# Product brief: automatic wafer thinning grinder

**Who and why**
- Chip packaging plants need 300 mm wafers ground thin from the back before dicing. They want one operator to load a batch and walk away.

**What it does**
- Takes taped wafers from a cassette, grinds the bare side, cleans and dries them, and returns them.

**Targets**
- From 775 µm down to 100 µm, even within 3 µm across a wafer.
- 15 wafers an hour. The process lab's rates are 4 µm/s with coarse abrasive and 0.5 µm/s with fine, which must take the last 50 µm.
- 50 wafers aboard, in standard open cassettes of 25.
- Wafers come back clean and dry.
- Whatever holds or carries a wafer touches it with no bare metal.
- Floor space with doors shut, over handles and fittings: 1.9 m wide, 2.3 m deep.
- Mass up to 4 t.

**Loads and safety**
- Grinding force up to 300 N, anywhere from the wafer's centre to its edge.
- After an emergency stop the abrasive stands still within 10 s. Side doors stay locked until then.
- If factory air fails at full speed, nothing is damaged.

**Fits to**
- Cassettes: three-pin load port coupling, pins at (±115, 80) and (0, −120) mm from the cassette's centre, on a plane 900 mm above the floor.
- Supplies: 380 V three-phase, air at 0.6 MPa, deionised water at 0.4 MPa, cooling water at 20 °C.

**Environment**
- Cleanroom at 20 to 25 °C outside; water and silicon slurry inside.

**Business**
- 40 machines a year.
- Factory cost: 280,000 euros or less.

The designer's answer:

## What 15 wafers an hour demands

One wafer must leave every 240 s. Coarse grinding takes 625 µm / 4 = 156 s and fine grinding 50 / 0.5 = 100 s. One after the other on a single chuck, that is 256 s before any handling. The two grades therefore work at the same time on two wafers. The coarse station then sets the pace, with 84 s in hand for indexing and gauging.

The worst load is 300 N at the wafer's edge, 150 mm from the chuck's axis: a tilting moment of 45 Nm.

## Three chucks on a round table

| Layout | At the brief's limits | Result |
|---|---|---|
| One chuck, two wheels in turn | 256 s a wafer | too slow |
| Two chucks, two wheels | fast enough, but wafers are loaded under a raised wheel, in the spray | rejected |
| Stations in a straight line | two portals 840 mm wide at the foot and a 344 mm chuck: 2024 mm | wider than 1.9 m; front to back, with 932 mm of handling deck, deeper than 2.3 m |
| Three chucks on a table, portals in a V | table 850 mm across | chosen |

The chucks sit 120° apart on a 480 mm circle. The front one loads and unloads while the other two grind. A gate drops between them and the loading station.

## The wheel must cross the chuck's centre

A wheel that misses the centre leaves a stub there. The spindle axis stands 97.5 mm sideways and 75 mm outward from the chuck's axis, so √(97.5² + 75²) = 123 mm away. That is the mean radius of a 250 mm segment ring 4 mm wide.

The top of the spindle is taken up by water, coolant, air and cable. The feed screw therefore stands beside it, in the same middle plane of the holder. A 2.39 Nm servo on a 4 mm lead gives 2π × 2.39 / 0.004 = 3750 N before friction, for 300 N of grinding and the weight of the spindle.

## Keeping the loop from wheel to wafer short

The base carries table and portals, and stands on the floor frame by four damping pads. A solid iron block of this plan, with the 660 mm well cut out, weighs about 3.1 t and would take the machine to nearly 6 t. A ribbed casting with 25 mm walls and a 40 mm deck is estimated at 970 kg. A welded steel box needs no pattern, but damps less than grey iron, and 40 bases a year carry a pattern.

## Bearings that live in slurry

Ball bearings would need seals or purge air against silicon slurry, and they wear. Porous graphite air bearings run on the factory's air, and their spent air blows outward past the spindle's nose. One bush, with journal and thrust face in one, serves chucks and spindles alike: ten a machine, which helps the cost.

In a chuck the two bushes' centres are 85 mm apart. The 45 Nm moment puts 45 / 0.085 = 530 N on each, or 0.13 MPa on its 70 × 60 mm projection, against a 0.6 MPa supply. That leaves out the belt's pull and the film's lift at the drawn 0.02 mm gap; both must be worked out before release.

Each chuck housing stands on three jack screws on a 190 mm circle, for setting its tilt. The edge load tries to lift one screw with 300 × (150 − 47.5) / 142.5 = 216 N. Disc springs hold each down with an estimated 860 N.

Air bearings must not lose air at speed. A 20 l receiver behind a check valve feeds them for an estimated 15 s while the wheels brake.

## Carrying a wafer 0.1 mm thick

A dry robot serves the cassettes and the centring table, and fetches the dried wafers from the spinner. Two separate arms serve the wet chuck, so slurry stays off the robot. Their pads hold the wafer over a 296 mm porous plate, because a thinned wafer would bend under a small cup. Each pad floats 3 mm and settles level by its own weight. The unloading arm passes the taped side over a brush and sets the wafer on a 3000 rpm spinner.

Chuck frames, porous plates and the robot's hand are alumina. Centring pins and small chucks are PEEK. A pad's porous plate ends 2 mm short of the wafer's edge, and an aluminium rim there would touch the wafer with bare metal once its anodising wore. So a PEEK rim, 304 mm across and 10 mm high, surrounds the plate and is bonded to the pad's aluminium cup.

## Pieces and how they are made at 40 a year

| Pieces | Material | Process and what it asks |
|---|---|---|
| Base, portals, holders, index table | cast iron GJL-300 | sand casting; rounded cores, stock only on machined seats |
| Frame | S235 section and plate | sawn or laser cut, welded |
| Panels, doors, cabinets, trays | DC01, mostly 1.9 mm | laser and standard brake tools; bend reliefs |
| Spindle and chuck housings, jackets | stainless 304 | turned; the chuck housings' bush seats ground |
| Shafts, thrust discs, platens | stainless 420 | turned, hardened, ground |
| Bushes, thrust pads | graphite | turned, faces ground or lapped |
| Chuck frames, porous plates, hand | Al2O3 | pressed, fired, ground |
| Pad rims, centring pins, small chucks | PEEK | turned; pad rims roughened where they are bonded |
| Chamber, bowls, shield | stainless 304 | laser, rolled, spun, welded |
| Deck, arms, robot links | aluminium 6061 | milled, anodised |

One portal pattern and one holder pattern serve both sides, and the feed bridge is turned over for the other hand. That saves two patterns and a set of fixtures.

## Bought in

Spindle motors, servos, strain wave drives, guide rails, ball screws, the 660 × 800 mm table bearing, gauges, rotary unions, cylinders, vacuum pump, valves, the diamond segments and all controls but one interface board are catalogue units.

## Order of assembly

1. Weld the frame; fit feet and castors.
2. Set the base on its pads; add index drive, bearing and trough.
3. Build the table with its chuck spindles aside, lower it in, then fit chucks, gauges and hood.
4. Fit robot, deck, cleaning stations and arms.
5. Build each portal with spindle and feed. Align the bridge until the screw runs free, then ream and dowel it. Align, bolt and dowel the portal on the base likewise.
6. Fit the rear corners and the cabinets wired on the bench, then doors, roof and panels.
7. Grind the chucks in place with the machine's own wheels.

## Check against the brief

| Target | Verdict |
|---|---|
| 100 µm, even within 3 µm | to be tested |
| 15 wafers an hour | to be tested; 156 s of coarse grinding in a 240 s cycle |
| 50 wafers aboard | met: two cassettes of 25 |
| Clean and dry | to be tested |
| No bare metal on what carries the wafer | met: only alumina and PEEK hold the wafer; on the transfer pads, PEEK rims take its outer 2 mm |
| 1.9 × 2.3 m | met: 1692 mm over the door handles, 2044 mm from code reader to mains inlet |
| 4 t | met on the estimate of 3.6 t dry; to be weighed |
| 300 N | to be tested; the jacks stay seated (216 N of lift against 860 N), but the chuck bearings' capacity isn't shown and wheel torque is tight |
| Stop within 10 s, doors locked | to be tested; braking 21 kJ in 5 s takes 13.4 Nm, and the motor's rated 8.75 Nm needs 7.6 s. Its maker must confirm the overload, or the 6 s delay to safe torque off must grow. A standstill monitor frees the locks |
| Air failure | to be tested |
| Cassette coupling, 900 mm | met: pins at (±115, 80) and (0, −120) mm, plane at 900 mm |
| Supplies | open: all four have inlets, but the plant must also give a neutral, a drain and an exhaust duct; the buyer has yet to agree |
| Cleanroom outside, slurry inside | to be tested |
| Cost | not costed; parts and labour must be summed against 280,000 euros; served by the common bush, shared patterns and sheet work without special tools |

Weak spots still open:

- **Wheel torque.** At 6000 rpm, 5.5 kW is only 8.75 Nm, or 71 N at the segments. Under 300 N that allows a friction ratio of 0.24. The ratio at 4 µm/s must be measured; above 0.24 the spindle needs a stronger motor.
- **Tilt setting.** One degree of turn on a jack screw moves the wafer's plane by about 6 µm across 300 mm. Evenness depends on grinding the chucks in place. If that misses 3 µm, the jacks need a finer thread.
- **Spinner.** A 0.1 mm wafer sits on an 80 mm chuck there, and only its tape stiffens the overhang. On the robot's fork and in the cassette it is no better supported. Its sag must be worked out with the buyer's tape, also against the 10 mm slot pitch; if too great, chuck and fork must grow, and for the cassette the tape must be stiffer.
- **Chuck cleaning.** Water and air blown back through the pores and one jet do it; there is no brush or stone. One must be added if trials leave slurry behind.
- **Cassettes.** Nothing maps which slots are filled. The robot needs a sensor for it, not drawn yet.

design.py (build123d, millimetres) builds the pieces and their assembly, and ends with product, the parts list, where each made piece names the folder of its shop programs. Its other words: bodies: what moves as one, the first standing still; joins: how the copies of a body hold; joints: a tree, each at 0 in the pose drawn; stops: copies that meet at the end of a range; couples: gears, screws, belts and cables; cables: drawn only; order: each copy with the way it comes from, and how far; show: about six seconds of the product at work; bends: pressed aside as the other moves; yearly: how many are made in a year; spec: the ratings, loads, sizes and flows of such a product; drives: what moves each axis; tools: tool points with their payload; tolerances: datums, sizes and fits that matter, by piece. Part 1 of 9:

FILE: design.py
"""Fully automatic thinning grinder for 300 mm wafers: two spindles, three chucks, two cassettes.

x runs to the right from the middle, y to the rear from the front face, z up from the floor.
"""
from functools import cache
from math import acos, asin, atan2, cos, degrees, hypot, pi, radians, sin, sqrt, tan

from build123d import *


CUT = Mode.SUBTRACT
SIDES = (-1, 1)  # left, right
MIDDLE = [(0, 0)]


def polar(r, angle, about=(0, 0)):
    return about[0] + r * cos(radians(angle)), about[1] + r * sin(radians(angle))


def circle(d, n, start=0, about=(0, 0)):
    """n places on a bolt circle."""
    return [polar(d / 2, start + 360 * k / n, about) for k in range(n)]


def grid(us, vs):
    return [(u, v) for u in us for v in vs]


def pair(pitch, about=0):
    return about - pitch / 2, about + pitch / 2


def row(count, pitch):
    return [pitch * (k - (count - 1) / 2) for k in range(count)]


def four(w, h, about=(0, 0)):
    return grid(pair(w, about[0]), pair(h, about[1]))


def diagonal(w, h):
    return four(w, h)[::3]


def rect(w, h, r=0, about=(0, 0)):
    (u0, u1), (v0, v1) = pair(w, about[0]), pair(h, about[1])
    return [(u0, v0, r), (u1, v0, r), (u1, v1, r), (u0, v1, r)]


def both_halves(points):
    """The right half of an outline, closed by its mirror image."""
    return [*points, *[(-p[0], *p[1:]) for p in reversed(points)]]


# ---- Screws: pitch, clearance hole, head, key, counterbore
METRIC = {4: (0.7, 4.5, 7, 3, 8), 5: (0.8, 5.5, 8.5, 4, 10), 6: (1, 6.6, 10, 5, 11), 8: (1.25, 9, 13, 6, 15),
          10: (1.5, 11, 16, 8, 18), 12: (1.75, 13.5, 18, 10, 20), 16: (2, 17.5, 24, 14, 26)}

# ---- Seals, fittings, dowels and castings
PIPE_THREAD = (9.73, 0.907)  # G1/8
FITTINGS = {4: (5, 0.8, 4, 10, 20), 6: (*PIPE_THREAD, 6, 13, 18), 8: (*PIPE_THREAD, 6, 13, 21)}  # tube: thread, pitch, its length, flats, height
ELBOW_OUTLET, Y_PIECE, Y_OUTLETS = (22, 0, 13), 34, grid(pair(14), [0])
PORT_SEAL, SHAFT_SEAL, HAND_SEAL, POST_SEAL = (6, 2), (8, 2), (3, 1.5), (9, 3.55)  # O-rings on faces: bore, cord
SPIGOT_SEAL, JACKET_SEAL, HOUSING_SEAL, CAP_SEAL = (20, 2.5), (145, 3), (143, 5), (190, 2.5)  # O-rings in grooves
SQUEEZED, GROOVE_WIDE = 0.8, 1.2  # depth and width of a seat, by the cord
PLUG, GALLERY = (6, 4), 6
SHOULDER_SCREWS = {4: (5, 10, 9, 4, 8), 8: (10, 40, 16, 7, 13)}  # ISO 7379: shoulder, its length, head, its height, length of thread
DOWEL, DOWEL_IN = (12, 50), 20
PILOT_PLAY, CLOSE_PLAY, HUB_PLAY, BOND_GAP, CAST_STOCK, CAST_FILLET = 0.02, 0.005, 0.06, 0.05, 4, 10
CLINCH = {4: (5.4, 7.9, 2), 6: (8.7, 11, 4)}  # hole, body, height
STANDOFF, EARTH_FLANGE, GROMMET_WALL = (7.1, 12), 3, 1.5

# ---- Skin
HALF, DEPTH, TOP = 820, 1900, 2100
SHEET = 1.9
PAN, LIP, LEAF = 25, 30, 20  # depth of a panel, its return lip, depth of a door leaf
SEAM, DOOR_GAP = 3, 4
CHAMFER = 20
SEAM_X = 559
OPENING = (880, 1465)
SILL_TOP, WAIST, HEADER = 213, 857, 2005
COVER_Y, FOLD_Y, MULLION_Y, REAR_Y = 457, 835, (1213, 1314), 1830  # seams of a side
SIDE_WINDOW = (180, 948, 32)  # wide, high, corner
FRONT_WINDOW = (1010, 410, 12)
PANE, PANE_LAP = 4, 15
FRONT_DOOR, FRONT_DOOR_Y, FRONT_DOOR_Z, DOOR_STROKE = (1144, 605), 38, 1172.5, 570
NICHE_X, NICHE_Y, NICHE_Z = -727, 428, (1220, 1562)
SHELF, SWIVEL = 4.76, 8
SCREEN_BACK, SCREEN_END = -752, 422
SCREEN_PIVOT, SCREEN_AT = (-785, 35), (224, 1391)
SCREEN_Z = (NICHE_Z[0] + SWIVEL, NICHE_Z[1] - SWIVEL)
SCREEN_HOLES, SCREEN_BACK_HOLES = four(300, 286), grid((15, SCREEN_END - 15), pair(260, SCREEN_AT[1]))
SWIVEL_FIXED, SWIVEL_MOVING, SCREEN_SWING = circle(34, 2, 90), circle(34, 2), 90
PIN_R, PIN_ANGLE, PIN_HOLE, SWIVEL_HOLE = 30, 45, 5.97, 16  # the screen's stop pins and cable way
SCREEN_PINS = [polar(PIN_R, PIN_ANGLE, SCREEN_PIVOT)]
SHELF_PINS = [polar(PIN_R, a, SCREEN_PIVOT) for a in pair(SCREEN_SWING + 4 * degrees(asin(3 / PIN_R)), PIN_ANGLE + SCREEN_SWING / 2)]
STOP_Z, FACET_DEPTH, FACET_HALF = 1021, 30, 73
BUTTON_DEEP, CURTAIN_LEAD_Z = 32, 1445
PANEL_HOLE, LARGE_PANEL_HOLE = 22.5, 40.5  # for M22 and M40
LAMPS = grid(pair(802), [1515])
BUTTONS = grid([721], [1517 - 70 * k for k in range(4)])
READER, READER_GLAND = (718, 1037), (718, 918)
READER_HOLES = grid(pair(40), [0])
NAME_PLATE, NAME_PLATE_AT = (398, 94), (-316, 1901)
TOWER_AT, TOWER_D, TOWER_BASE, TIER, TIER_RING = (-586, 100), 50, 124, 44, 6
TIERS_Z = [TOWER_BASE + (TIER + TIER_RING) * k for k in range(3)]
CAP, CAP_HOLES = 78, [(-806, 60), (-760, 14)]
LATCH_Y, LATCH_PITCH, LATCH_PIVOT, LATCH_HOLES = 1356, 694, 45, grid([0], pair(126))
HANDLE_Y, HANDLE_PITCH = 476, 94
PIVOT_IN, DOOR_SWING, FOLD_SWING, DOOR_SEAL = 10, 100, 170, (9, 7)
TALL_HINGES, FOLD_HINGES, HINGE_HOLES = pair(1378), pair(862), grid([0], pair(16))
FOLD_HINGE, FOLD_KNUCKLE = 140, 60
TALL_DOOR = (REAR_Y - MULLION_Y[1] - DOOR_GAP, HEADER - SILL_TOP - 2 * SEAM)
TALL_AT = ((MULLION_Y[1] + REAR_Y) / 2, (SILL_TOP + HEADER) / 2)
FOLD_LEAF = (FOLD_Y - COVER_Y - DOOR_GAP, HEADER - WAIST - 2 * SEAM)
FOLD_Z = (WAIST + HEADER) / 2
SIDE_PANEL = (MULLION_Y[0] - COVER_Y - DOOR_GAP, WAIST - SILL_TOP - SEAM)
SIDE_PANEL_Z = (SILL_TOP + WAIST) / 2
TALL_OPENING, SIDE_OPENING = (TALL_DOOR[0] + 2 * DOOR_GAP, HEADER - SILL_TOP), (SIDE_PANEL[0] + 2 * DOOR_GAP, HEADER - WAIST + SEAM / 2)
SIDE_MIDDLE, SIDE_LENGTH = (COVER_Y + REAR_Y) / 2, REAR_Y - COVER_Y

# ---- Fastening of the skin, rear and roof
PANEL_Z, SIDE_PANEL_SCREW_Z = (250, 1110, 1968), 820
PANEL_TAB, TAB_PLAY = (9, 12), 0.3  # width, reach under a side panel
COVER_SCREW_Y, SIDE_PANEL_SCREWS, MULLION_SCREW_Y, REAR_SCREW_Y = 443, pair(714), 1232, 1852
REAR_COVER_SCREW_X, REAR_PANEL_SCREWS = 580, four(1076, 800)
MULLION_Z = pair(1400, TALL_AT[1])
LOWER_PANEL_Z, UPPER_PANEL_Z, CURTAIN_Z = (320, 680), (1580, 1900), pair(500, FRONT_DOOR_Z)
SILL_SCREWS, SILL_SCREW_Z, HEADER_SCREWS = row(3, 490), 195, (520, 1140, 1760)
REAR_PANEL, REAR_PANEL_Z = (2 * SEAM_X - SEAM, 992), (609, 1604)
MAIN_SWITCH, POWER_PORT = (-680, 1500), (-680, 330)
BULKHEADS = grid([680], [480 + 80 * k for k in range(4)])  # air, water, coolant in, coolant out
DRAIN_PORT, VENT_PORT = (680, 330), (725, 850)
ROOF_SPLIT = 1220
ROOF_SCREWS = (grid(pair(1550), (130, 1150)), grid(pair(1550), (1290, 1770)))
FILTER_Y, FILTER_HOLES, FILTER_SLOT = 490, four(1150, 520), 10

SOLE_TOP, SOLE = 113, 12.7
BEAM, BEAM_WALL, TUBE, WIDE_TUBE, TUBE_WALL, POST_CAP = 100, 5, 40, 80, 3, 9.53
FRAME_X = HALF - PAN
POST_X = FRAME_X - TUBE / 2
FLOOR = SOLE_TOP + BEAM
RAIL_TOP = TOP - SHEET
POST_TOP = RAIL_TOP - TUBE - POST_CAP
BEAMS_Y = (75, 736, 957, 1715)
FEET_X, FOOT_OFFSET = (-768, -74, 620), -27
FEET_Y = [BEAMS_Y[k] + FOOT_OFFSET for k in (0, 2, 3)]
CASTORS = grid((-770, 685), (260, 1588)) + grid((-400, 300), BEAMS_Y[3:])  # four of the six carry the grinder, about 650 kg each
CASTOR_HOLES, CASTOR_AXLE = four(66, 86), 58
FLOOR_COVER, FLOOR_COVER_HOLES = (1290, 540), four(1200, 516)
FLOOR_COVER_AT = (-40, sum(BEAMS_Y[:2]) / 2)
DRIP_TRAY, DRIP_WALL, DRIP_RIM, DRIP_DRAFT = (1380, 648, 45), 3.5, 12, 8  # holds 33 l
DRIP_TRAY_Y, LEAK_SENSOR = sum(BEAMS_Y[2:]) / 2, (36, 16)
LEAK_SENSORS = [(-620, 1090, SOLE_TOP + DRIP_WALL), (450, 850, SOLE_TOP)]  # under the grinder, under the cleaner
RECEIVER, RECEIVER_AXIS, RECEIVER_FOOT, RECEIVER_HOLES = (200, 700), (40, 120), 6, grid(pair(730), [20])  # 20 l, on the front beam
SIDE_POSTS_Y = (472, 1220, 1835)
FRONT_POST, REAR_POST = (605, PAN + TUBE / 2), (SEAM_X, DEPTH - PAN - TUBE / 2)
ROOF_RAILS_Y = (FRONT_POST[1], *pair(520, FILTER_Y), ROOF_SPLIT, REAR_POST[1])
MOUNTS, MOUNT_PAD_PLAN, MOUNT_PAD, DAMPER = grid(pair(540), BEAMS_Y[2:]), (140, 80), 25, 12
GUIDE_X, GUIDE_Z, GUIDE_SCREW_Z = FRONT_POST[0] - TUBE / 2, (864, 2046), (900, 1455, 2010)
GUIDE_PLAY = 0.3
GUIDE_FLOOR = FRONT_DOOR[0] / 2 + GUIDE_PLAY - GUIDE_X
DOOR_CYLINDER, DOOR_CYLINDER_HOLES, DOOR_CYLINDER_END = (655, 92), diagonal(50, 30), 36
DOOR_PORTS_Z, DOOR_BREATHER_Z, SAFETY_EDGE = (58, 658), 630, (1110, 16, 25)  # ports: lift, free the rod lock
DOOR_ARM_Z = 905
SWITCH, SWITCH_Y, SWITCH_HOLES, MAGNET_Z, MAGNET_GAP = (28, 40, 82), (580, 1440), grid([0], pair(56)), 1984, 1
LOCK_TONGUE, LOCK_SLOT, LOCK_BOLT = (16, 3, 24), (24, 5), 8
DOOR_STOP, DOOR_STILE, CAM_REACH, CAM_HALF = 12, 20, 58, 13  # the frames behind the door seals; the latch cams that pass them

# ---- Base and index table, about the table's axis
WAFER, WAFER_THICK, WAFER_SLOT = 300, 0.775, 10
TABLE_Y = 1290
BASE_Z, BASE_TOP, BASE_WALL = FLOOR + MOUNT_PAD + DAMPER, 800, 25
BASE_HIGH, BASE_PAD, BASE_FLOOR, BASE_DECK = BASE_TOP - BASE_Z, 6, 30, 40
BASE_PLAN = [(130, -480, 30), (350, -350, 30), (590, -320, 30), (590, 440, 30), (400, 572, 30)]
BASE_ROOM = [(123, -455, 20), (342, -326, 40), (565, -298, 20), (565, 427, 20), (392, 547, 20)]
BASE_RIB, BASE_RIB_ANGLES = 20, (-5, 65, 115, 185, 270)  # under the portals' legs and the loading station
BASE_FEET = [(x, y - TABLE_Y) for x, y in MOUNTS]
BASE_WINDOW_Z, BASE_WINDOW_HIGH, BASE_SIDE_WINDOWS, BASE_REAR_WINDOWS = 260, 300, pair(340), pair(675)
HOOK_HOLES, HOSE_WAY_Z, DRAIN_WAY_Y = grid((-210, 350), [460]), 130, 522
RING_IN, RING_RACE, RING_OUT, RING_HIGH, RING_STEP, REGISTER = 660, 730, 800, 50, 2, 4
RING_Z = BASE_TOP - REGISTER
CHUCK_ANGLES, CHUCK_R, CHUCK_TOP = (270, 30, 150), 240, 1000  # loading, rough, fine
CHUCKS = [polar(CHUCK_R, a) for a in CHUCK_ANGLES]
RING_OUTER_HOLES = circle(770, 12, 15)
RING_INNER_HOLES = [polar(345, a + b) for a in CHUCK_ANGLES for b in (-50, -35, 35, 50)]
TABLE_R, TABLE_Z, TABLE_THICK, TABLE_SINK = 425, BASE_TOP + RING_HIGH + RING_STEP, 50, 14
TABLE_TOP = TABLE_Z + TABLE_THICK
TABLE_EYE, SKIRT_WALL, SKIRT_HIGH, TABLE_EYE_BOLTS = 134, 12, 27, circle(790, 3, 90)
CHUCK_SEAT, CHUCK_RELIEF = (151, 24), 160  # bore and its depth; the wider bore under it takes the bearing's spent air
DRIVE_PLATE_Z, DRIVE_PLATE, DRIVE_PLATE_D = 713, 12.7, RING_IN - 12
INDEX_TOP, INDEX_HIGH, INDEX_FOOT_HOLES, INDEX_HOLES = DRIVE_PLATE_Z + DRIVE_PLATE, 130, circle(236, 6), circle(100, 6)
INDEX_FOOT, INDEX_OUTPUT, INDEX_BORE, STAY = 260, 130, 60, 3.04
INDEX_SEAT, INDEX_BOSS = INDEX_TOP - INDEX_HIGH - STAY - BASE_Z, 270
FLEX_DISC, FLEX_SPAN, FLEX_RIM, FLEX_HOLES = 0.91, 216, 256, circle(236, 6)
HUB, HUB_BORE, HUB_FOOT, HUB_WINDOW, HUB_HOLES = 200, 140, 18, 40, circle(170, 6)
TABLE_UNION, TABLE_UNION_FLANGE, STEM, STEM_FLATS, STEM_END = (80, 160), 10, 56, 46, 575
TABLE_CAP, TABLE_CAP_D, TABLE_CAP_HOLES = 6.35, 230, circle(214, 3)  # the screws stand outside the seal
LOOM_R, LOOM_Z = 140, 795
DRESSER_ANGLES, DRESSER_R, DRESSER_GLAND, DRESSER_HOLDER = (90, 210), 330, (-55, -50), 12

# ---- Chucks
AIR_GAP, JOURNAL, BUSH, BUSH_FLANGE, THRUST = 0.02, 70, 90, 10, 140
BUSH_LONG, BUSH_LAND, AIR_ROOM, AIR_FEED_R, VENT = 60, 12, (124, 1.5), 57, 8
CHUCK_HOUSING_TOP, CHUCK_HOUSING, CHUCK_BARREL, CHUCK_COLLAR = 935, 145, 150, (230, 20)
CHUCK_SEAL_Z, CHUCK_INLET_Z = -45, BUSH_LONG / 2 - CHUCK_HOUSING
THRUST_SPACER = 3
CHUCK_JOURNAL = CHUCK_HOUSING + 2 * (BUSH_FLANGE + AIR_GAP) - THRUST_SPACER
PLATEN_Z, CHUCK_Z, CHUCK_RIM = CHUCK_HOUSING_TOP + BUSH_FLANGE + AIR_GAP, 975, 12
CHUCK_FACE, CHUCK_FLANGE, POROUS, POROUS_THICK = 310, 344, 296, 8
VACUUM_RINGS, VACUUM_GROOVE, DRIP_GROOVE = (90, 180, 270), (5, 1.5), (296, 312, 2)
SPIGOT, SPIGOT_IN, SHAFT_BORE, PULLEY_BORE = 24, 11, 8, 30
TILT_HOLES, TILT_HIGH, SHAFT_HOLES, CHUCK_HOLES = circle(190, 3), 31, circle(50, 4, 45), circle(327, 6)
TILT_THREAD, TILT_HEAD, TILT_NECK, TILT_BORE = (20, 1), (24, 10), 13, 10.2
DISC_SPRING, DISC_SPRINGS = (28, 10.2, 1), 5  # 9.5 high when free and 7 fitted: 860 N on each tilt screw
DISC, PULLEY_HIGH = 20, 25
PULLEY_Z = PLATEN_Z - CHUCK_JOURNAL - THRUST_SPACER - DISC - PULLEY_HIGH
BELT_Z, BELT_PITCH, BELT_TOOTH, PULLEY_TEETH = 740, 5, (3.2, 2.2), (60, 20)  # HTD 5M: a groove's width and depth; chuck, motor
BIG_PULLEY, SMALL_PULLEY = (round(teeth * BELT_PITCH / pi, 1) for teeth in PULLEY_TEETH)
BELT_CENTRES, BELT_TAKE_UP, BELT_WAY, MOTOR_CLAMP = 240.5, 5, 112, (50, 106, 9.53)  # the 685 belt is taut at these centres
UNION_REACH, UNION_LONG, UNION_THREAD = 22, 85, (16, 1.5)
UNION_FLOAT, TORQUE_PEG, TORQUE_HOLE, TORQUE_PEG_AT = 2, 6, 8, [(65, 0)]

# ---- Grinding units: y runs out from the table's axis through the chuck, x along the portal
WHEEL, SEGMENT_WIDE, SEGMENT_HIGH, SEGMENTS = 250, 4, 7, 24
RAIL_LINE, SPINDLE_X, SCREW_X, RAIL_X = 315, -97.5, 85, 350  # the segments cross the chuck's centre
WHEEL_Z, FEED_STROKE, LEAD = CHUCK_TOP + 20, 120, 4
OVERTRAVEL = 8  # of a new wheel past a new chuck's face: 5 of tooth, 2 for grinding the chucks in place, 1 to spare
SPINDLE, SPINDLE_FLANGE, SPINDLE_FLANGE_Z, SPINDLE_TOP, SPINDLE_CAP = 180, 220, (475, 500), 500, 20  # heights from the wheel's face
SPINDLE_END = SPINDLE_TOP + SPINDLE_CAP
WHEEL_BACK, WHEEL_PILOT, MOUNT_Z, MOUNT_BOSS, JET, JET_Z, JET_ANGLES = 27, 180, (10, 22, 50), 72, 4, 16.5, range(30, 360, 60)
SHAFT_Z, NOSE_Z, NOSE_ROOM, THRUST_PAD_Z, BEARINGS_Z = 46, 56, THRUST + 4, (75, 85), (120, 330)
COLLAR_Z = (THRUST_PAD_Z[1] + AIR_GAP, BEARINGS_Z[0] - BUSH_FLANGE - AIR_GAP)
NOSE_TOP, NOSE_FEED_Z, NOSE_SPACER, NOSE_SINK = BEARINGS_Z[0] + REGISTER, 66, SQUEEZED * PORT_SEAL[1], 9
NOSE_SEAT = NOSE_TOP + NOSE_SPACER
SPINDLE_VENTS_Z = (218, 338)  # between the journals, and from the motor's room over the upper one
ROTOR_BORE, ROTOR_Z, STATOR, STATOR_Z = 55, (360, 480), 130, (372, 474)
JACKET, JACKET_Z, JACKET_SEALS_Z = 150, (345, SPINDLE_TOP - REGISTER), (355, 485)
WATER_WAY, WATER_WAYS_Z = (140, 14), [373 + 23 * k for k in range(5)]
GALLERY_R, AIR_ANGLE, COOLANT_ANGLES, SPINDLE_GLAND = 81.5, 90, (210, 30), (0, -56)  # coolant in, out
SPINDLE_PORTS = [polar(GALLERY_R, a) for a in (AIR_ANGLE, *COOLANT_ANGLES)]
CROSS_HOLES = [(AIR_ANGLE, BEARINGS_Z[0] + BUSH_LONG / 2), (AIR_ANGLE, BEARINGS_Z[1] - BUSH_LONG / 2), *zip(COOLANT_ANGLES, WATER_WAYS_Z[::4])]
WHEEL_HOLES, MOUNT_HOLES, NOSE_HOLES, SPINDLE_HOLES, SPINDLE_CAP_HOLES = circle(215, 6), circle(46, 6), circle(162, 6), circle(202, 6, 30), circle(165, 6)
SPINDLE_EYE_BOLTS, BALANCE_HOLES = circle(202, 2), circle(226, 12, 15)
HOLDER_Z, HOLDER_HIGH, HOLDER_WEB, HOLDER_SEAT = 1250, 300, 40, 40
HOLDER_BARREL, HOLDER_CUP, HOLDER_LEDGE = 250, SPINDLE_FLANGE + 4, WHEEL_Z + SPINDLE_FLANGE_Z[0] - HOLDER_Z
HOLDER_EDGE, HOLDER_PADS, NUT_SEAT = 12, (296, RAIL_X + 35), 50
BLOCK_LONG, BLOCK_HIGH, BLOCK_HOLES = 97, 45, four(40, 40)
BLOCKS = grid(pair(2 * RAIL_X), (BLOCK_LONG / 2, HOLDER_HIGH - BLOCK_LONG / 2))
COLUMN_FACE = RAIL_LINE + HOLDER_WEB / 2 + BLOCK_HIGH
RAIL_Z, RAIL_LONG, RAIL_WIDE, RAIL_HIGH, RAIL_EDGE = HOLDER_Z - (WHEEL_Z - CHUCK_TOP) - OVERTRAVEL, HOLDER_HIGH + FEED_STROKE, 28, 26, 4
RAIL_HOLES, STOP_HIGH = [50 + 80 * k for k in range(5)], 30
FEED_STOPS = grid(pair(2 * RAIL_X), pair(RAIL_LONG + STOP_HIGH, RAIL_Z + RAIL_LONG / 2))
LIMIT_X, LIMITS_Z, LIMIT_SWITCH = 306, pair(RAIL_LONG - 2 * HOLDER_EDGE, RAIL_Z + RAIL_LONG / 2), (12, 1, 22)  # thread, pitch, length in the column
COLUMN_TOP, ARCH, ARCH_WIDE, COLUMN_FOOT, BRIDGE = 1720, 1260, 400, 45, 30
COLUMN_HIGH, COLUMN_END, COLUMN_BACK = COLUMN_TOP - BASE_TOP, 372, 560
COLUMN_BAYS = ((50, 250), (270, 470), (490, 675), (695, 875))  # between its ribs
COLUMN_HOLES, COLUMN_DOWELS = both_halves([(398, 402), (162, 504), (162, 540)]), both_halves([(115, 522)])
BRIDGE_HOLES, BRIDGE_DOWELS = [(335, 420), (200, 495), (40, 495), (-40, 495)], [(0, 495), (280, 460)]
COLUMN_TOP_DOWELS = both_halves(BRIDGE_DOWELS)[:-1]  # for a bridge of either hand
NUT_HOLES, SUPPORT_HOLES, SUPPORT_SEAT = circle(65, 4, 45), circle(70, 4, 45), 57
STAND, STAND_HOLES, STAND_HIGH, STAND_WINDOW, STAND_WINDOW_Z = (100, 132), circle(114, 4), 102, 40, 60

# ---- Splash chamber, about the table's axis
TROUGH_IN, TROUGH_OUT, TROUGH_TOP = 405, 470, CHUCK_TOP + 25  # the rim catches what the loading chuck throws off
HOOD_Y, HOOD_Z, HOOD_TOP, HOOD_FRONT = -66, TROUGH_TOP - 30, 1185, 3.04
HOOD_PLAY, LID_GASKET, HATCH_GASKET = 0.3, (3, 2), (1.5, 1.25)  # gaskets: free and squeezed
HOOD_IN = TROUGH_OUT - 2 * SHEET - HOOD_PLAY
HOOD_SCREW_Z = (HOOD_Z + TROUGH_TOP) / 2
TROUGH_EARS, LID_HOLES = [polar(484, a) for a in (90, 218, 322)], [polar(450, a) for a in (15, 75, 105, 165)]
DRAIN, DUCT_Y = polar(438, 45), 390
TROUGH_LIP, DRAIN_PIPE, DUCT = (2 * (TROUGH_IN + SHEET), SHEET, 47), (38.1, 1.6, 80), (76.2, 1.6, 940)  # diameter, wall, length
HATCHES, HATCH, HATCH_OPENING, HATCH_HOLES = grid(pair(460), [1097]), (320, 154, 15), (276, 130, 15), grid(pair(300), [0])
LID_SLOT, LID_LEAF, LID_LEAF_HOLES = WHEEL + 10, (292, 60), grid(pair(276), [0])  # the leaf's width, and its reach behind the spindle's axis
NOZZLE, NOZZLE_HOLE, CHUCK_NOZZLE = (24, 20, 14), (-11.5, 0), (62.5, 1160)
NOZZLE_AIM, CHUCK_NOZZLE_AIM = 14, (46, 23)  # at the centres of the spinner and of the loading chuck
GAUGE_X, GAUGE_Z, GAUGE_LEAD, GAUGE_LEAD_HOLE, FINGER_PIVOT = 447, 1025, (415, 16), 20, (70, 0, 15)
GAUGE_POST, GAUGE_STUD, GAUGE_FLATS = 30, (12, 20, 4), 24  # the stud's thread, length and relief
BONDED_SEAL = (20.7, 28, 1.5)
WAFER_FINGER, RIM_FINGER, FINGER_SWING = (1, 70, 4.5), (-1, 45, 2.4), 6  # side, reach, lift; each swings to 2 under a new chuck's face
GATE_Z, GATE_Y, GATE_BRACKET_HOLES = (1006, 1126), -28, grid(pair(60), [1160])
GATE_FACE, GATE_NOTCH = HOOD_Y + HOOD_FRONT + 2, (204, 3.5)  # the notch clears the table's cap
PARTITION, PARTITION_END, BLADE_STEP, BAFFLE_AT = 3.04, 350, (285, 30), (5, 5, CHUCK_TOP + 10)  # the step clears a dresser

# ---- Catalogue units
SERVOS = {80: (70, 90, 6, 19, 40), 60: (50, 70, 5, 14, 30)}  # frame: pilot, bolt circle, screw, shaft, its length
ROTARIES = {75: (64, 62, 52, 38, 5, 66), 60: (50, 49, 40, 28, 4, 56)}  # frame: pilot, hole square, output, its circle, screw, length
ROTARY_SEAT = (4, 14)  # its mounting plate lies this far behind the output face
CYLINDERS = {12: (58, 26, 8, 15, 4), 20: (84, 36, 12, 100, 5), 40: (120, 54, 20, 110, 8)}  # bore: wide, deep, guide rod, stroke, screw
CYLINDER_FEET = {12: diagonal(40, 35), 20: four(60, 48), 40: four(90, 70)}
CYLINDER_HOLES = {12: grid(pair(22), [0]), 20: grid(pair(32), [0]), 40: four(44, 30)}
CYLINDER_PORTS, CYLINDER_PORT_OUT, CYLINDER_PLUG_Z = grid(pair(12), [42]), 12, 60
CYLINDER_FOOT, CYLINDER_DEAD = 6, 51  # drawn in, a cylinder is this much longer than its stroke

# ---- Wafer handling
DECK_TOP, DECK = 800, 19.05
DECK_RAIL_Z, DECK_RAIL_Y = DECK_TOP - DECK - TUBE / 2, sum(SIDE_POSTS_Y[:2]) / 2
DECK_PITCHES, DECK_EYE_BOLTS = (1000, 1400, 160), [(0, 110), (-765, 930), (765, 930)]
DECK_PLAN = both_halves([(580, 28, 5), (580, 130, 12), (750, 130, 5), (750, 520, 12), (786, 520, 5), (786, 960, 5), (590, 960), (355, 930), (133, 800, 30)])
DECK_HOLES = grid(pair(DECK_PITCHES[0]), [FRONT_POST[1]]) + grid(pair(DECK_PITCHES[1]), SIDE_POSTS_Y[:1]) + grid(pair(2 * POST_X), pair(DECK_PITCHES[2], DECK_RAIL_Y))
SUMP, SUMP_DEEP = [(85, 470, 12), (480, 470, 12), (480, 938, 12), (357, 922, 12), (135, 792, 30), (85, 792, 12)], 8  # under nearly all of a wafer on the brush
SUMP_ISLAND, SUMP_DRAIN, APRON, APRON_Z = 108, (70, 0), (230, 15), (783, 960, 986)
ROBOT, LINK, LINK_WIDE, LINK_THICK, HAND_REACH, HAND_THICK = (0, 600), 180, 64, 22, 310, 3
HEADING, FOLDED = -135, 120  # the hand points at the left cassette; the links stand this far off that line
SHOULDER_Z, FLIP_AT = 940, (104, 45.5)
LIFT_Z, LIFT_LENGTH, LIFT_RANGE, CARRIAGE_Z = 330, 440, (-100, 200), 500
LIFT_HOLES, CARRIAGE_HOLES, MAST, MAST_HOLES = grid(pair(30), (45, 395)), four(40, 60), 100, circle(92, 4)
MAST_WAY = rect(MAST + 16, MAST + 16, 12, ROBOT)
MAST_WALL, CABLE_WAY, SERVO_PLATE, FOREARM_POCKET = 8, (8, 17), ROTARY_SEAT[1] - ROTARY_SEAT[0], 14
HAND_FLANGE, HAND_ROOT, HAND_WIDE, HAND_TONGUE, HAND_RIB = FLIP_AT[0] + 14, (120, 154), 40, -5.5, (9, -12)
HAND_HOLES = four(18, 28, (sum(HAND_ROOT) / 2, 0))
HAND_COVER, HAND_SHIM, HAND_CLAMP = 0.6, 0.5, 3.04
HAND_PORT, HAND_DRILLING = (126, 0), (20, 1.1)  # the drilling's slope, and its height at the flange
HAND_CHANNEL = [HAND_PORT, (225, 0), (270, 55), (295, 55)]
CASSETTE_R, PORT_Z, STAGE = 470, 900, 15
CASSETTE_ANGLES = (HEADING, -180 - HEADING)
PORT_PINS, STAGE_LEGS = [(-115, 80), (115, 80), (0, -120)], [(-100, -60), (100, -60), (0, 80)]  # 300 mm load port coupling
CASSETTE_SENSOR, DECK_LEAD_HOLE = (12, 1, 35), 24  # thread, pitch, length under the stage
FIRST_SLOT, SLOT_PITCH, SLOTS = 44, 10, 25
ARM, ARM_AT_CHUCK, ARM_SWING, PAD_Z, PAD_THICK = 400, 190, 106, 1101, 20
PAD_FLOAT, PAD_FLANGE, PAD_PINS, PAD_PIN_HOLE = 3, 170, circle(150, 3, 15), 5.1
PAD_RIM = (WAFER + 4, POROUS_THICK + 2)  # diameter, height
PAD_HUNG = PAD_THICK + SHOULDER_SCREWS[4][1]
PAD_MOUNT = PAD_HUNG + SHOULDER_SCREWS[4][3]
ARM_PIVOT = polar(-ARM, ARM_AT_CHUCK, (0, TABLE_Y - CHUCK_R))  # right arm; the left one is its mirror image
ARM_Z = PAD_Z + PAD_MOUNT + ROTARY_SEAT[0]
ARM_POST_R, ARM_POST_ANGLE = 140, -27
ARM_POST_TOP = ARM_Z + LINK_THICK + ROTARY_SEAT[0] - CYLINDER_DEAD - 2 * CYLINDERS[40][3]
SPINNER, BRUSH_ANGLE, SCRUB_ANGLE, BRUSH_SQUEEZE = polar(ARM, ARM_AT_CHUCK + ARM_SWING, ARM_PIVOT), 253, 255, 1.5
BRUSH = polar(ARM - 65, BRUSH_ANGLE, ARM_PIVOT)
STATION_R, STATION_ANGLE = hypot(SPINNER[0], SPINNER[1] - ROBOT[1]), degrees(atan2(SPINNER[1] - ROBOT[1], SPINNER[0]))
STATION_TOP, SMALL_CHUCK = 1020, 80
SUCTION_RINGS, SUCTION_GROOVE = (46, 68), (2, 1)
PAD_TUBE, PAD_TUBE_Z, PAD_THREAD = 9.5, (POROUS_THICK + 2, PAD_MOUNT + 66), (8, 0.75)
BOWL_SHEET, MOTOR_HOOD_TOP, MOTOR_HOOD_ROOF, MOTOR_HOOD_HOLES = 1.52, 935, 13, circle(96, 3, 90)
CLEANER_MOTOR_Z, CLEANER_MOTOR, CLEANER_TAIL, HUB_Z, HUB_SCREW_Z = MOTOR_HOOD_TOP - MOTOR_HOOD_ROOF, 110, -116, MOTOR_HOOD_TOP + 6, 5.5
SPINNER_UNION = (17, 40)  # diameter, length with its push-in end
CLEANER_HUB, BRUSH_D, BRUSH_Z = 32, 130, CHUCK_TOP - 15 - HUB_Z
BOWL_DRAIN, SINK_DRAIN, DRAIN_SPIGOT, BOWL_CORNER, BOWL_EYE = (0, 130), (61, 0), (16, 1.5, 45), 3.5, 40
BOWL, SINK = (185, 948, BOWL_DRAIN), (75, 996, SINK_DRAIN)  # radius, rim, drain
SHIELD_R, SHIELD_Z, SHIELD_CYLINDER_Y, SHIELD_HOSES_Y, SHIELD_NOZZLES = 170, (840, 995), -220, -330, pair(24, 270)  # water, air
CENTRING_POST, CENTRING_TOP, CENTRING_FOOT_HOLES, CENTRING_PAD_HOLES = 60, 1003, diagonal(40, 40), circle(30, 2, 90)
CENTRING_SHEET, JAW_Z, JAW_PINS = 3.04, 975, grid([9.4], pair(230))

# ---- Cabinets
CABINET, CABINET_X, CABINET_SCREWS = (SIDE_POSTS_Y[2] - SIDE_POSTS_Y[1] - WIDE_TUBE, 1740, 188), 600, pair(1200)
CABINET_AT = (sum(SIDE_POSTS_Y[1:]) / 2, 1100)
CABINET_SLOT, CABINET_SLOTS = (60, 130), [*grid([80], (-770, -480, 400)), (120, VENT_PORT[1] - CABINET_AT[1])]  # for cables and hoses
CABINET_HOLE, CABINET_HOLES = 80, grid((-150, 0), [60])
CABINET_WAYS = ([(-1, 0), (-1, 1), (1, 2)], [(-1, 0), (-1, 1), (-1, 2), (-1, 3), (1, 0), (1, 1)])  # electrics, fluids: wall and slot
CABINET_DRAIN, FILTER_MAT = (20, (100, 40)), 12
FAN, FAN_HIGH, FAN_AT, FAN_HOLES = 120, 38, (150, 90), diagonal(105, 105)
PLATE, PLATE_SIZE, PLATE_RAIL, PLATE_RAILS, PLATE_SCREWS_Z = 3.42, (480, 1660), (20, 10), pair(450), (-790, -460, 130, 720)
PLATE_HOLES = grid(PLATE_RAILS, PLATE_SCREWS_Z)  # one row lies beside the pump's feet
DIN_RAILS, WIRE_DUCTS, RAIL_SCREWS = (715, 545, 355, -720), (635, 455, 255, -25, -295, -660), pair(400)
DUCT_SLOT, OVER_BREAKERS = 25, 782  # the feeds run at this height over the top rail, and drop into the breakers' upper terminals
BOARD, BOARD_AT, BOARD_HOLES, TERMINAL_PITCH, TERMINAL_Y = (160, 100, 1.6), (-140, 190), grid((-75, 20, 75), pair(90)), 5.08, 44
BOARD_INPUTS, BOARD_OUTPUTS, BOARD_LINK = [TERMINAL_PITCH * k - 66 for k in range(16)], [TERMINAL_PITCH * k + 30 for k in range(8)], (-20, 40)
BULKHEAD_IN, MANIFOLD, MANIFOLD_PORTS, MANIFOLD_SPIGOT = 24, (48, 76), [(-12, -12), (-12, 12), (12, 12)], (-45, 0, -56)
DEVICES = {  # wide, high, deep; places on the plate
    "servo": ((130, 170, 150), grid((-145, 0), [115])),
    "small servo": ((120, 160, 140), [(145, 115)]),
    "multi": ((200, 160, 120), [(-105, -160)]),
    "resistor": ((120, 160, 60), [(125, -160)]),
    "inverter": ((140, 260, 160), grid((-140, 30), [-480])),
    "filter": ((60, 220, 90), [(170, -480)]),
}
FLUID_UNITS = {
    "air": ((200, 90, 80), [(-80, 640)]),
    "pressure": ((110, 40, 40), [(150, 640)]),
    "valves": ((300, 100, 70), [(0, 330)]),
    "water": ((300, 60, 50), [(0, 60)]),
    "flow": ((260, 130, 44), [(0, -160)]),
    "vacuum": ((340, 60, 50), [(0, -315)]),
    "separator": ((130, 330, 140), [(-130, -560)]),
}
VALVES, VALVE_PITCH, VALVE_PORTS_Y, WATER_VALVES, WATER_PITCH, WATER_PORT_Y = 16, 17.5, (12, 26), 6, 46, 14
WET_VALVES = row(14, 23)  # vacuum, flushing water and release air for each chuck; vacuum for both pads, centring pad, spinner and hand
HOLDER_VALVES, SUCTION_PORT = WET_VALVES[:9:3] + WET_VALVES[9:], 15
DUMP_VALVE, CHECK_VALVE = ((100, 150), (10, 80), pair(80)), ((20, 100), (80, 110), pair(50))  # on the air unit: x, y, z
BEARING_PORTS, METERS, SENSING_PORTS = grid((35, 60, 85), [95]), grid(row(4, 70), [27]), grid(row(4, 28)[1:], [22])
PUMP_AT, PUMP_Y, PUMP_LONG, PUMP_FOOT, PUMP_HOLES = (100, -560), 90, 330, 6, four(146, 110, (0, 45))
PUMP_SUCTION, PUMP_DISCHARGE, PUMP_WATER, PUMP_GLAND = (-85, 50, -40), (-82, PUMP_Y, -110), (-50, 136, -58), (0, 158, 112)
SEPARATOR_INLET = (70, *PUMP_DISCHARGE[1:])

# ---- Cable ways
TRAY_Z, TRAY_LIP, TIE_SLOT, TIE_PITCH = 1995, 30, (20, 6), 80
SIDE_TRAY, SIDE_TRAY_X, SIDE_TRAY_Y = (1070, 100, 640), 750, (ROOF_RAILS_Y[1] + ROOF_SPLIT) / 2  # length, width, length of the lip
CROSS_TRAY, HANGER, HANGER_LAP = (1140, 130, 1140), 60, 25
DROP_PIPE, DROPS = (32, 2, 660), grid((-360, 0, 360), [ROOF_SPLIT - TUBE / 2 - CROSS_TRAY[1] / 2])
HOSE_BAR, HOSE_BAR_X, HOSE_BAR_Z, HOSE_BAR_BEND = 10, 50, 2028, 20
HOSE_BAR_Y = (ROOF_SPLIT + (TUBE + HOSE_BAR) / 2, REAR_POST[1] - (TUBE + HOSE_BAR) / 2)
FLOOR_TRAY, FLOOR_TRAY_Y = (1430, 230, 25), 500
FRONT_DUCT, FRONT_DUCT_X, FRONT_DUCT_Z, FRONT_DUCT_SLOT = 30, 670, (1080, 1954), 35


# ======== Features. Across X a point is (y, z), across Y (x, z), across Z (x, y); a third number rounds that corner, or chamfers it if negative.

WAYS = {"+X": (1, 0, 0), "-X": (-1, 0, 0), "+Y": (0, 1, 0), "-Y": (0, -1, 0), "+Z": (0, 0, 1), "-Z": (0, 0, -1)}


def across(axis, at):
    return {"X": Plane.YZ.offset(at), "Y": Plane.XZ.offset(-at), "Z": Plane.XY.offset(at)}[axis]


def spots(way, at, points):
    """Places on a face that looks that way, each with its z out of the face."""
    return [Location(Plane(across(way[1], at).from_local_coords(tuple(p)), z_dir=WAYS[way])) for p in points]


def outline(axis, at, points):
    corners = []
    for before, here, after in zip(points[-1:] + points[:-1], points, points[1:] + points[:1]):
        p, r = Vector(here[:2]), here[2] if len(here) > 2 else 0
        a, b = (Vector(before[:2]) - p).normalized(), (Vector(after[:2]) - p).normalized()
        half = radians(a.get_angle(b)) / 2
        if r > 0:
            corners.append([p + a * r / tan(half), p + (a + b).normalized() * (r / sin(half) - r), p + b * r / tan(half)])
        else:
            corners.append([p - a * r, p - b * r] if r else [p])
    with BuildSketch(across(axis, at)) as sketch:
        with BuildLine():
            for corner, following in zip(corners, corners[1:] + corners[:1]):
                if len(corner) == 3:
                    ThreePointArc(*corner)
                elif len(corner) == 2:
                    Line(*corner)
                if (following[0] - corner[-1]).length > 1e-6:
                    Line(corner[-1], following[0])
        make_face()
    return sketch.sketch


def prism(axis, start, end, points, mode=Mode.ADD):
    extrude(outline(axis, start, points), amount=end - start, dir=WAYS["+" + axis], mode=mode)


def block(xs, ys, zs, mode=Mode.ADD):
    with Locations(tuple(sum(span) / 2 for span in (xs, ys, zs))):
        Box(*(abs(b - a) for a, b in (xs, ys, zs)), mode=mode)


def boss(axis, start, end, d, points=MIDDLE, mode=Mode.ADD):
    with Locations(*spots("+" + axis, (start + end) / 2, points)):
        Cylinder(d / 2, abs(end - start), mode=mode)


def bore(axis, start, end, d, points=MIDDLE):
    boss(axis, start, end, d, points, CUT)


def turned(profile, mode=Mode.ADD):
    """A profile of (radius, z) revolved about Z."""
    revolve(outline("Y", 0, profile), Axis.Z, mode=mode)


def ring(inside, outside, z0, z1, mode=Mode.ADD):
    turned([(inside / 2, z0), (outside / 2, z0), (outside / 2, z1), (inside / 2, z1)], mode)


def sector(r, start, end, z0, z1, mode=Mode.ADD):
    revolve(outline("Y", 0, [(0, z0), (r, z0), (r, z1), (0, z1)]).rotate(Axis.Z, start), Axis.Z, end - start, mode=mode)


def hexagon(flats):
    return circle(flats / cos(radians(30)), 6)


@cache
def step_drill(*steps):
    with BuildPart() as tool:
        for d, depth in steps:
            Cylinder(d / 2, depth, align=(Align.CENTER, Align.CENTER, Align.MAX))
    return tool.part


def drilled(places, *steps):
    """Holes down each place's z, in steps of diameter and depth."""
    tool = step_drill(*steps)
    with Locations(*places):
        add(tool, mode=CUT)


def radial(r, angle, z):
    """A place on a round face, with its z pointing outward."""
    return Rot(0, 0, angle) * Pos(r, 0, z) * Rot(0, 90, 0)


def tapped(m, depth, pitch=None, core=0):
    """The steps of a tapped hole, drilled three pitches deeper than the thread or on to the depth core."""
    pitch = pitch or METRIC[m][0]
    return (m, depth), (round(m - pitch, 1), core or depth + 3 * pitch)


def tap(way, at, points, m, depth, pitch=None, core=0):
    drilled(spots(way, at, points), *tapped(m, depth, pitch, core))


def pipe_port(core=0):
    return tapped(PIPE_THREAD[0], 8, PIPE_THREAD[1], core)


def dowel_holes(at, points):
    drilled(spots("+Z", at, points), (DOWEL[0], DOWEL_IN + 4.5), (DOWEL[0] - 0.2, DOWEL_IN + 5))


def seal_seat(seal):
    """The step at a passage's mouth that takes an O-ring."""
    inside, cord = seal
    return inside + 2 * cord + 1, SQUEEZED * cord


def seal_groove(seal, z):
    inside, cord = seal
    ring(inside, inside + 2 * cord, *pair(GROOVE_WIDE * cord, z), CUT)


def core_out(sketch, amount, way="+Z"):
    """A room in a casting, with all its corners filleted."""
    with BuildPart() as room:
        extrude(sketch, amount=amount, dir=WAYS[way])
        fillet(room.edges(), CAST_FILLET)
    add(room.part, mode=CUT)


def clear(way, at, points, m, depth, sink=0):
    """Clearance holes, counterbored by sink."""
    drilled(spots(way, at, points), (METRIC[m][1], depth), *[(METRIC[m][4], sink)] * bool(sink))


def bent(line, t):
    """The section of sheet that lies left of a line, bent with an inside radius of one thickness."""
    points = [Vector(p) for p in line]
    runs = [(b - a).normalized() for a, b in zip(points, points[1:])]
    near, far = [], []
    for p, a, b in zip(points, runs[:1] + runs, runs + runs[-1:]):
        turn = a.cross(b).Z
        q = p + Vector(-a.Y - b.Y, a.X + b.X) * t / (1 + a.dot(b))
        radii = (0, 0) if abs(turn) < 1e-9 else (2 * t, t) if turn > 0 else (t, 2 * t)
        near.append((p.X, p.Y, radii[0]))
        far.append((q.X, q.Y, radii[1]))
    return near + far[::-1]


def fold(axis, start, end, line, t=SHEET):
    prism(axis, start, end, bent(line, t))


def tray(w, h, depth, lip=0):
    """A panel with its face on y = 0 and four flanges; the upright ones may end in return lips."""
    x, z, relief = w / 2, h / 2, 2 * SHEET + 0.2
    line = [(-x, depth), (-x, 0), (x, 0), (x, depth)]
    fold("Z", relief - z, z - relief, [(lip - x, depth), *line, (x - lip, depth)] if lip else line)
    fold("X", relief - x, x - relief, [(depth, z), (0, z), (0, -z), (depth, -z)])


def tube(axis, start, end, w, h, wall):
    prism(axis, start, end, rect(w, h, 1.5 * wall))
    prism(axis, start, end, rect(w - 2 * wall, h - 2 * wall, wall / 2), CUT)


def wall_holes(way, size, points, m=4):
    """Screw holes in the wall of a tube that looks that way, and holes for head and key in the wall opposite."""
    reach = size / 2 if way[0] == "+" else -size / 2
    bore(way[1], 0, reach, METRIC[m][1], points)
    bore(way[1], 0, -reach, METRIC[m][2] + 3, points)


def mirrored(shape, plane=Plane.YZ):
    with BuildPart() as part:
        add(shape)
        mirror(about=plane, mode=Mode.REPLACE)
    return part.part


# ======== Standard parts

@cache
def make_screw(m, length):
    """ISO 4762 socket cap screw."""
    head, key = METRIC[m][2:4]
    with BuildPart() as part:
        turned([(0, -length), (m / 2 - 0.5, -length), (m / 2, 0.5 - length), (m / 2, 0), (head / 2, 0), (head / 2, 0.9 * m), (head / 2 - 0.1 * m, m), (0, m)])
        prism("Z", 0.45 * m, m, hexagon(key), CUT)
    return part.part


@cache
def make_shoulder_screw(m):
    """ISO 7379; z = 0 is the face that its shoulder is tightened on."""
    d, length, head, high, tail = SHOULDER_SCREWS[m]
    with BuildPart() as part:
        turned([(0, -tail), (m / 2, -tail, -0.5), (m / 2, 0), (d / 2, 0), (d / 2, length), (head / 2, length), (head / 2, length + high, -0.5), (0, length + high)])
        prism("Z", length + 0.4 * high, length + high, hexagon(d / 2), CUT)
    return part.part


@cache
def make_set_screw(m, length):
    """ISO 4026."""
    with BuildPart() as part:
        turned([(0, -length), (m / 2 - 0.6, -length), (m / 2, 0.6 - length), (m / 2, 0), (0, 0)])
        prism("Z", -m / 2, 0, hexagon(m / 2), CUT)
    return part.part


@cache
def make_dowel(d, length):
    """ISO 2338."""
    with BuildPart() as part:
        boss("Z", 0, length, d)
        chamfer(part.edges().filter_by(GeomType.CIRCLE), 0.4)
    return part.part


@cache
def make_nut(m, flats, height):
    with BuildPart() as part:
        prism("Z", 0, height, hexagon(flats))
        bore("Z", 0, height, m)
    return part.part


@cache
def make_clinch_nut(m):
    hole, body, high = CLINCH[m]
    with BuildPart() as part:
        turned([(m / 2, -0.9), (hole / 2, -0.9), (hole / 2, 0), (body / 2, 0), (body / 2, high), (m / 2, high)])
    return part.part


@cache
def make_standoff():
    with BuildPart() as part:
        ring(4, STANDOFF[0], 0, STANDOFF[1])
    return part.part


@cache
def make_earth_stud():
    with BuildPart() as part:
        turned([(0, 0), (7, 0), (7, EARTH_FLANGE, -0.5), (3, EARTH_FLANGE), (3, 13, -0.6), (0, 13)])
    return part.part


@cache
def make_grommet(hole, lip):
    r, wall = hole / 2, GROMMET_WALL
    with BuildPart() as part:
        turned([(r - wall, -wall, 1), (r + lip, -wall, 1), (r + lip, 0), (r, 0), (r, SHEET), (r + lip, SHEET), (r + lip, SHEET + wall, 1), (r - wall, SHEET + wall, 1)])
    return part.part


def cabinet_slot(more=0, about=(0, 0)):
    w, h = (size + 2 * more for size in CABINET_SLOT)
    return rect(w, h, w / 2, about)


@cache
def make_slot_trim():
    wall = GROMMET_WALL
    with BuildPart() as part:
        prism("X", 0, SHEET, cabinet_slot())
        for x in (-wall, SHEET):
            prism("X", x, x + wall, cabinet_slot(5))
        prism("X", -wall, SHEET + wall, cabinet_slot(-wall), CUT)
    return part.part


@cache
def make_cable_bush():
    r = SWIVEL_HOLE / 2
    with BuildPart() as part:
        turned([(r - GROMMET_WALL, -4.5, 0.5), (r, -4.5, -0.5), (r, 0), (r + 2, 0), (r + 2, 1.5, 0.5), (r - GROMMET_WALL, 1.5, 1)])
    return part.part


@cache
def make_o_ring(inside, cord):
    with BuildPart() as part:
        Torus((inside + cord) / 2, cord / 2)
    return part.part


def fitting_stud(tube):
    d, _, length, flats, _ = FITTINGS[tube]
    turned([(0, -length), (d / 2, -length, -0.5), (d / 2, 0), (0, 0)])
    prism("Z", 0, 5, hexagon(flats))


def collet(axis, start, end, tube, points=MIDDLE):
    """The barrel and release ring of a push-in connection."""
    step = 1.5 if end > start else -1.5
    boss(axis, start, end - 2 * step, tube + 4.5, points)
    boss(axis, start, end, tube + 2, points)
    boss(axis, end - step, end, tube + 4, points)
    bore(axis, end - 7 * step, end, tube, points)


@cache
def make_fitting(tube):
    _, _, length, _, high = FITTINGS[tube]
    with BuildPart() as part:
        fitting_stud(tube)
        collet("Z", 5, high, tube)
        bore("Z", -length, high, 0.7 * tube)
    return part.part


@cache
def make_elbow(tube):
    reach, _, z = ELBOW_OUTLET
    with BuildPart() as part:
        fitting_stud(tube)
        prism("Z", 5, z + 6, rect(12, 12, 3))
        collet("X", 0, reach, tube, [(0, z)])
        bore("Z", -FITTINGS[tube][2], z + 3, 0.8 * tube)
        bore("X", 0, reach, 0.7 * tube, [(0, z)])
    return part.part


@cache
def make_y_piece():
    """Its stem plugs into a bulkhead union."""
    with BuildPart() as part:
        turned([(0, -18), (6, -18, -0.5), (6, 4), (0, 4)])
        prism("Z", 4, 18, rect(28, 14, 6))
        collet("Z", 18, Y_PIECE, 8, Y_OUTLETS)
        bore("Z", -18, 14, 9)
        bore("Z", 8, Y_PIECE, 6, Y_OUTLETS)
    return part.part


def make_barb():
    d, _, length, _, _ = FITTINGS[4]
    with BuildPart() as part:
        turned([(0, -length), (d / 2, -length, -0.5), (d / 2, 0), (1.5, 0), (1.5, 7), (1.9, 7), (1.4, 10), (0, 10)])
        prism("Z", 0, 4, hexagon(7))
        bore("Z", -length, 10, 2)
    return part.part


def grease_nipple(x, point):
    boss("X", x - 1, x + 4, 7, [point])
    boss("X", x + 4, x + 6, 4, [point])
    boss("X", x + 6, x + 10, 6, [point])


# ======== Frame

def make_sole_plate():
    with BuildPart() as part:
        prism("Z", -SOLE, 0, both_halves([(HALF - CHAMFER, 0, 4), (HALF, CHAMFER, 4), (HALF, DEPTH, 4)]))
        prism("Z", -SOLE, 0, rect(FLOOR_COVER[0] - 60, FLOOR_COVER[1] - 60, 40, FLOOR_COVER_AT), CUT)
        bore("Z", -SOLE, 0, 6, shifted(FLOOR_COVER_HOLES, FLOOR_COVER_AT))  # tapped M6
        bore("Z", -SOLE, 0, 20, grid(FEET_X, FEET_Y))  # tapped M20
        bore("Z", -SOLE, 0, 8, [(x + u, y + v) for x, y in CASTORS for u, v in CASTOR_HOLES])  # tapped M8
    return part.part

def make_floor_cover():  # lets the filtered air out and keeps hands from the robot's lift
    with BuildPart() as part:
        prism("Z", 0, SHEET, rect(*FLOOR_COVER, 10))
        clear("+Z", SHEET, FLOOR_COVER_HOLES, 6, SHEET)
        with BuildSketch(), GridLocations(380, 24, 3, 16):
            SlotOverall(340, 8)
        extrude(amount=SHEET, mode=CUT)
    return part.part


def drip_pan(wall):
    """The drip tray's pan as a solid: its outside, or less the wall its inside."""
    w, h, high = DRIP_TRAY
    with BuildPart() as pan:
        extrude(outline("Z", high, rect(w - 2 * (DRIP_RIM + wall), h - 2 * (DRIP_RIM + wall), 40 - wall)), amount=wall - high, taper=DRIP_DRAFT)
        fillet(pan.faces().sort_by(Axis.Z)[0].edges(), 12 - wall)
    return pan.part


def make_drip_tray():  # under the grinder and the fluids cabinet's drain hole
    w, h, high = DRIP_TRAY
    outside, inside = drip_pan(0), drip_pan(DRIP_WALL)
    with BuildPart() as part:
        prism("Z", high - DRIP_WALL, high, rect(w, h))
        add(outside)
        add(inside, mode=CUT)
    return part.part


def make_leak_sensor():
    d, high = LEAK_SENSOR
    with BuildPart() as part:
        turned([(0, 0), (d / 2, 0), (d / 2, high - 6, 3), (5, high - 6), (5, high, 1), (0, high)])
        block(pair(d), pair(8), (0, 1), CUT)  # water runs in under the prism
    return part.part


def make_air_receiver():
    """Keeps the air bearings afloat for 15 s after the supply fails; the wheels are braked in 5."""
    (d, length), (y, z) = RECEIVER, RECEIVER_AXIS
    with BuildPart() as part:
        prism("Z", 0, RECEIVER_FOOT, rect(length + 60, 60, 6, (0, RECEIVER_HOLES[0][1])))
        for x in pair(length - 200):
            block(pair(8, x), pair(60, RECEIVER_HOLES[0][1]), (RECEIVER_FOOT, z))
        boss("Z", 8, z, 16, [(0, y + 20)])  # drain cock
        for wall, mode in ((0, Mode.ADD), (2.5, CUT)):
            end, top = length / 2 - wall, z + d / 2 - wall
            revolve(outline("Y", y, both_halves([(end, z), (end, top, 70 - wall)])), Axis((0, y, z), WAYS["+X"]), mode=mode)
        collet("X", length / 2, length / 2 + CYLINDER_PORT_OUT, 10, [RECEIVER_AXIS])
        bore("X", 0, length, 7, [RECEIVER_AXIS])
        clear("+Z", RECEIVER_FOOT, RECEIVER_HOLES, 6, RECEIVER_FOOT)
    return part.part


def make_side_beam(side):
    with BuildPart() as part:
        tube("Y", PAN, DEPTH - PAN, BEAM, BEAM, BEAM_WALL)
        wall_holes("+X" if side > 0 else "-X", BEAM, grid([SIDE_MIDDLE + y for y in SILL_SCREWS], [SILL_SCREW_Z - FLOOR + BEAM / 2]))
        if side < 0:
            bore("Z", -BEAM / 2, 0, 22, grid([FEET_X[0] + FRAME_X - BEAM / 2], FEET_Y))
    return part.part


@cache
def make_cross_beam():
    with BuildPart() as part:
        tube("X", BEAM - FRAME_X, FRAME_X - BEAM, BEAM, BEAM, BEAM_WALL)
        bore("Z", -BEAM / 2, 0, 22, grid(FEET_X[1:], [FOOT_OFFSET]))
        bore("Z", 0, BEAM / 2, 6, [(s * DOOR_CYLINDER[0] + x, DOOR_CYLINDER[1] - BEAMS_Y[0] + y) for s in SIDES for x, y in DOOR_CYLINDER_HOLES])  # tapped M6
        bore("Z", 0, BEAM / 2, 6, RECEIVER_HOLES)  # tapped M6
    return part.part


@cache
def make_mount_pad():
    with BuildPart() as part:
        prism("Z", 0, MOUNT_PAD, rect(*MOUNT_PAD_PLAN))
        bore("Z", 0, MOUNT_PAD, 16)  # tapped M16
    return part.part


@cache
def make_damping_pad():
    with BuildPart() as part:
        prism("Z", 0, DAMPER, rect(*MOUNT_PAD_PLAN, 5))
        bore("Z", 0, DAMPER, 20)
    return part.part
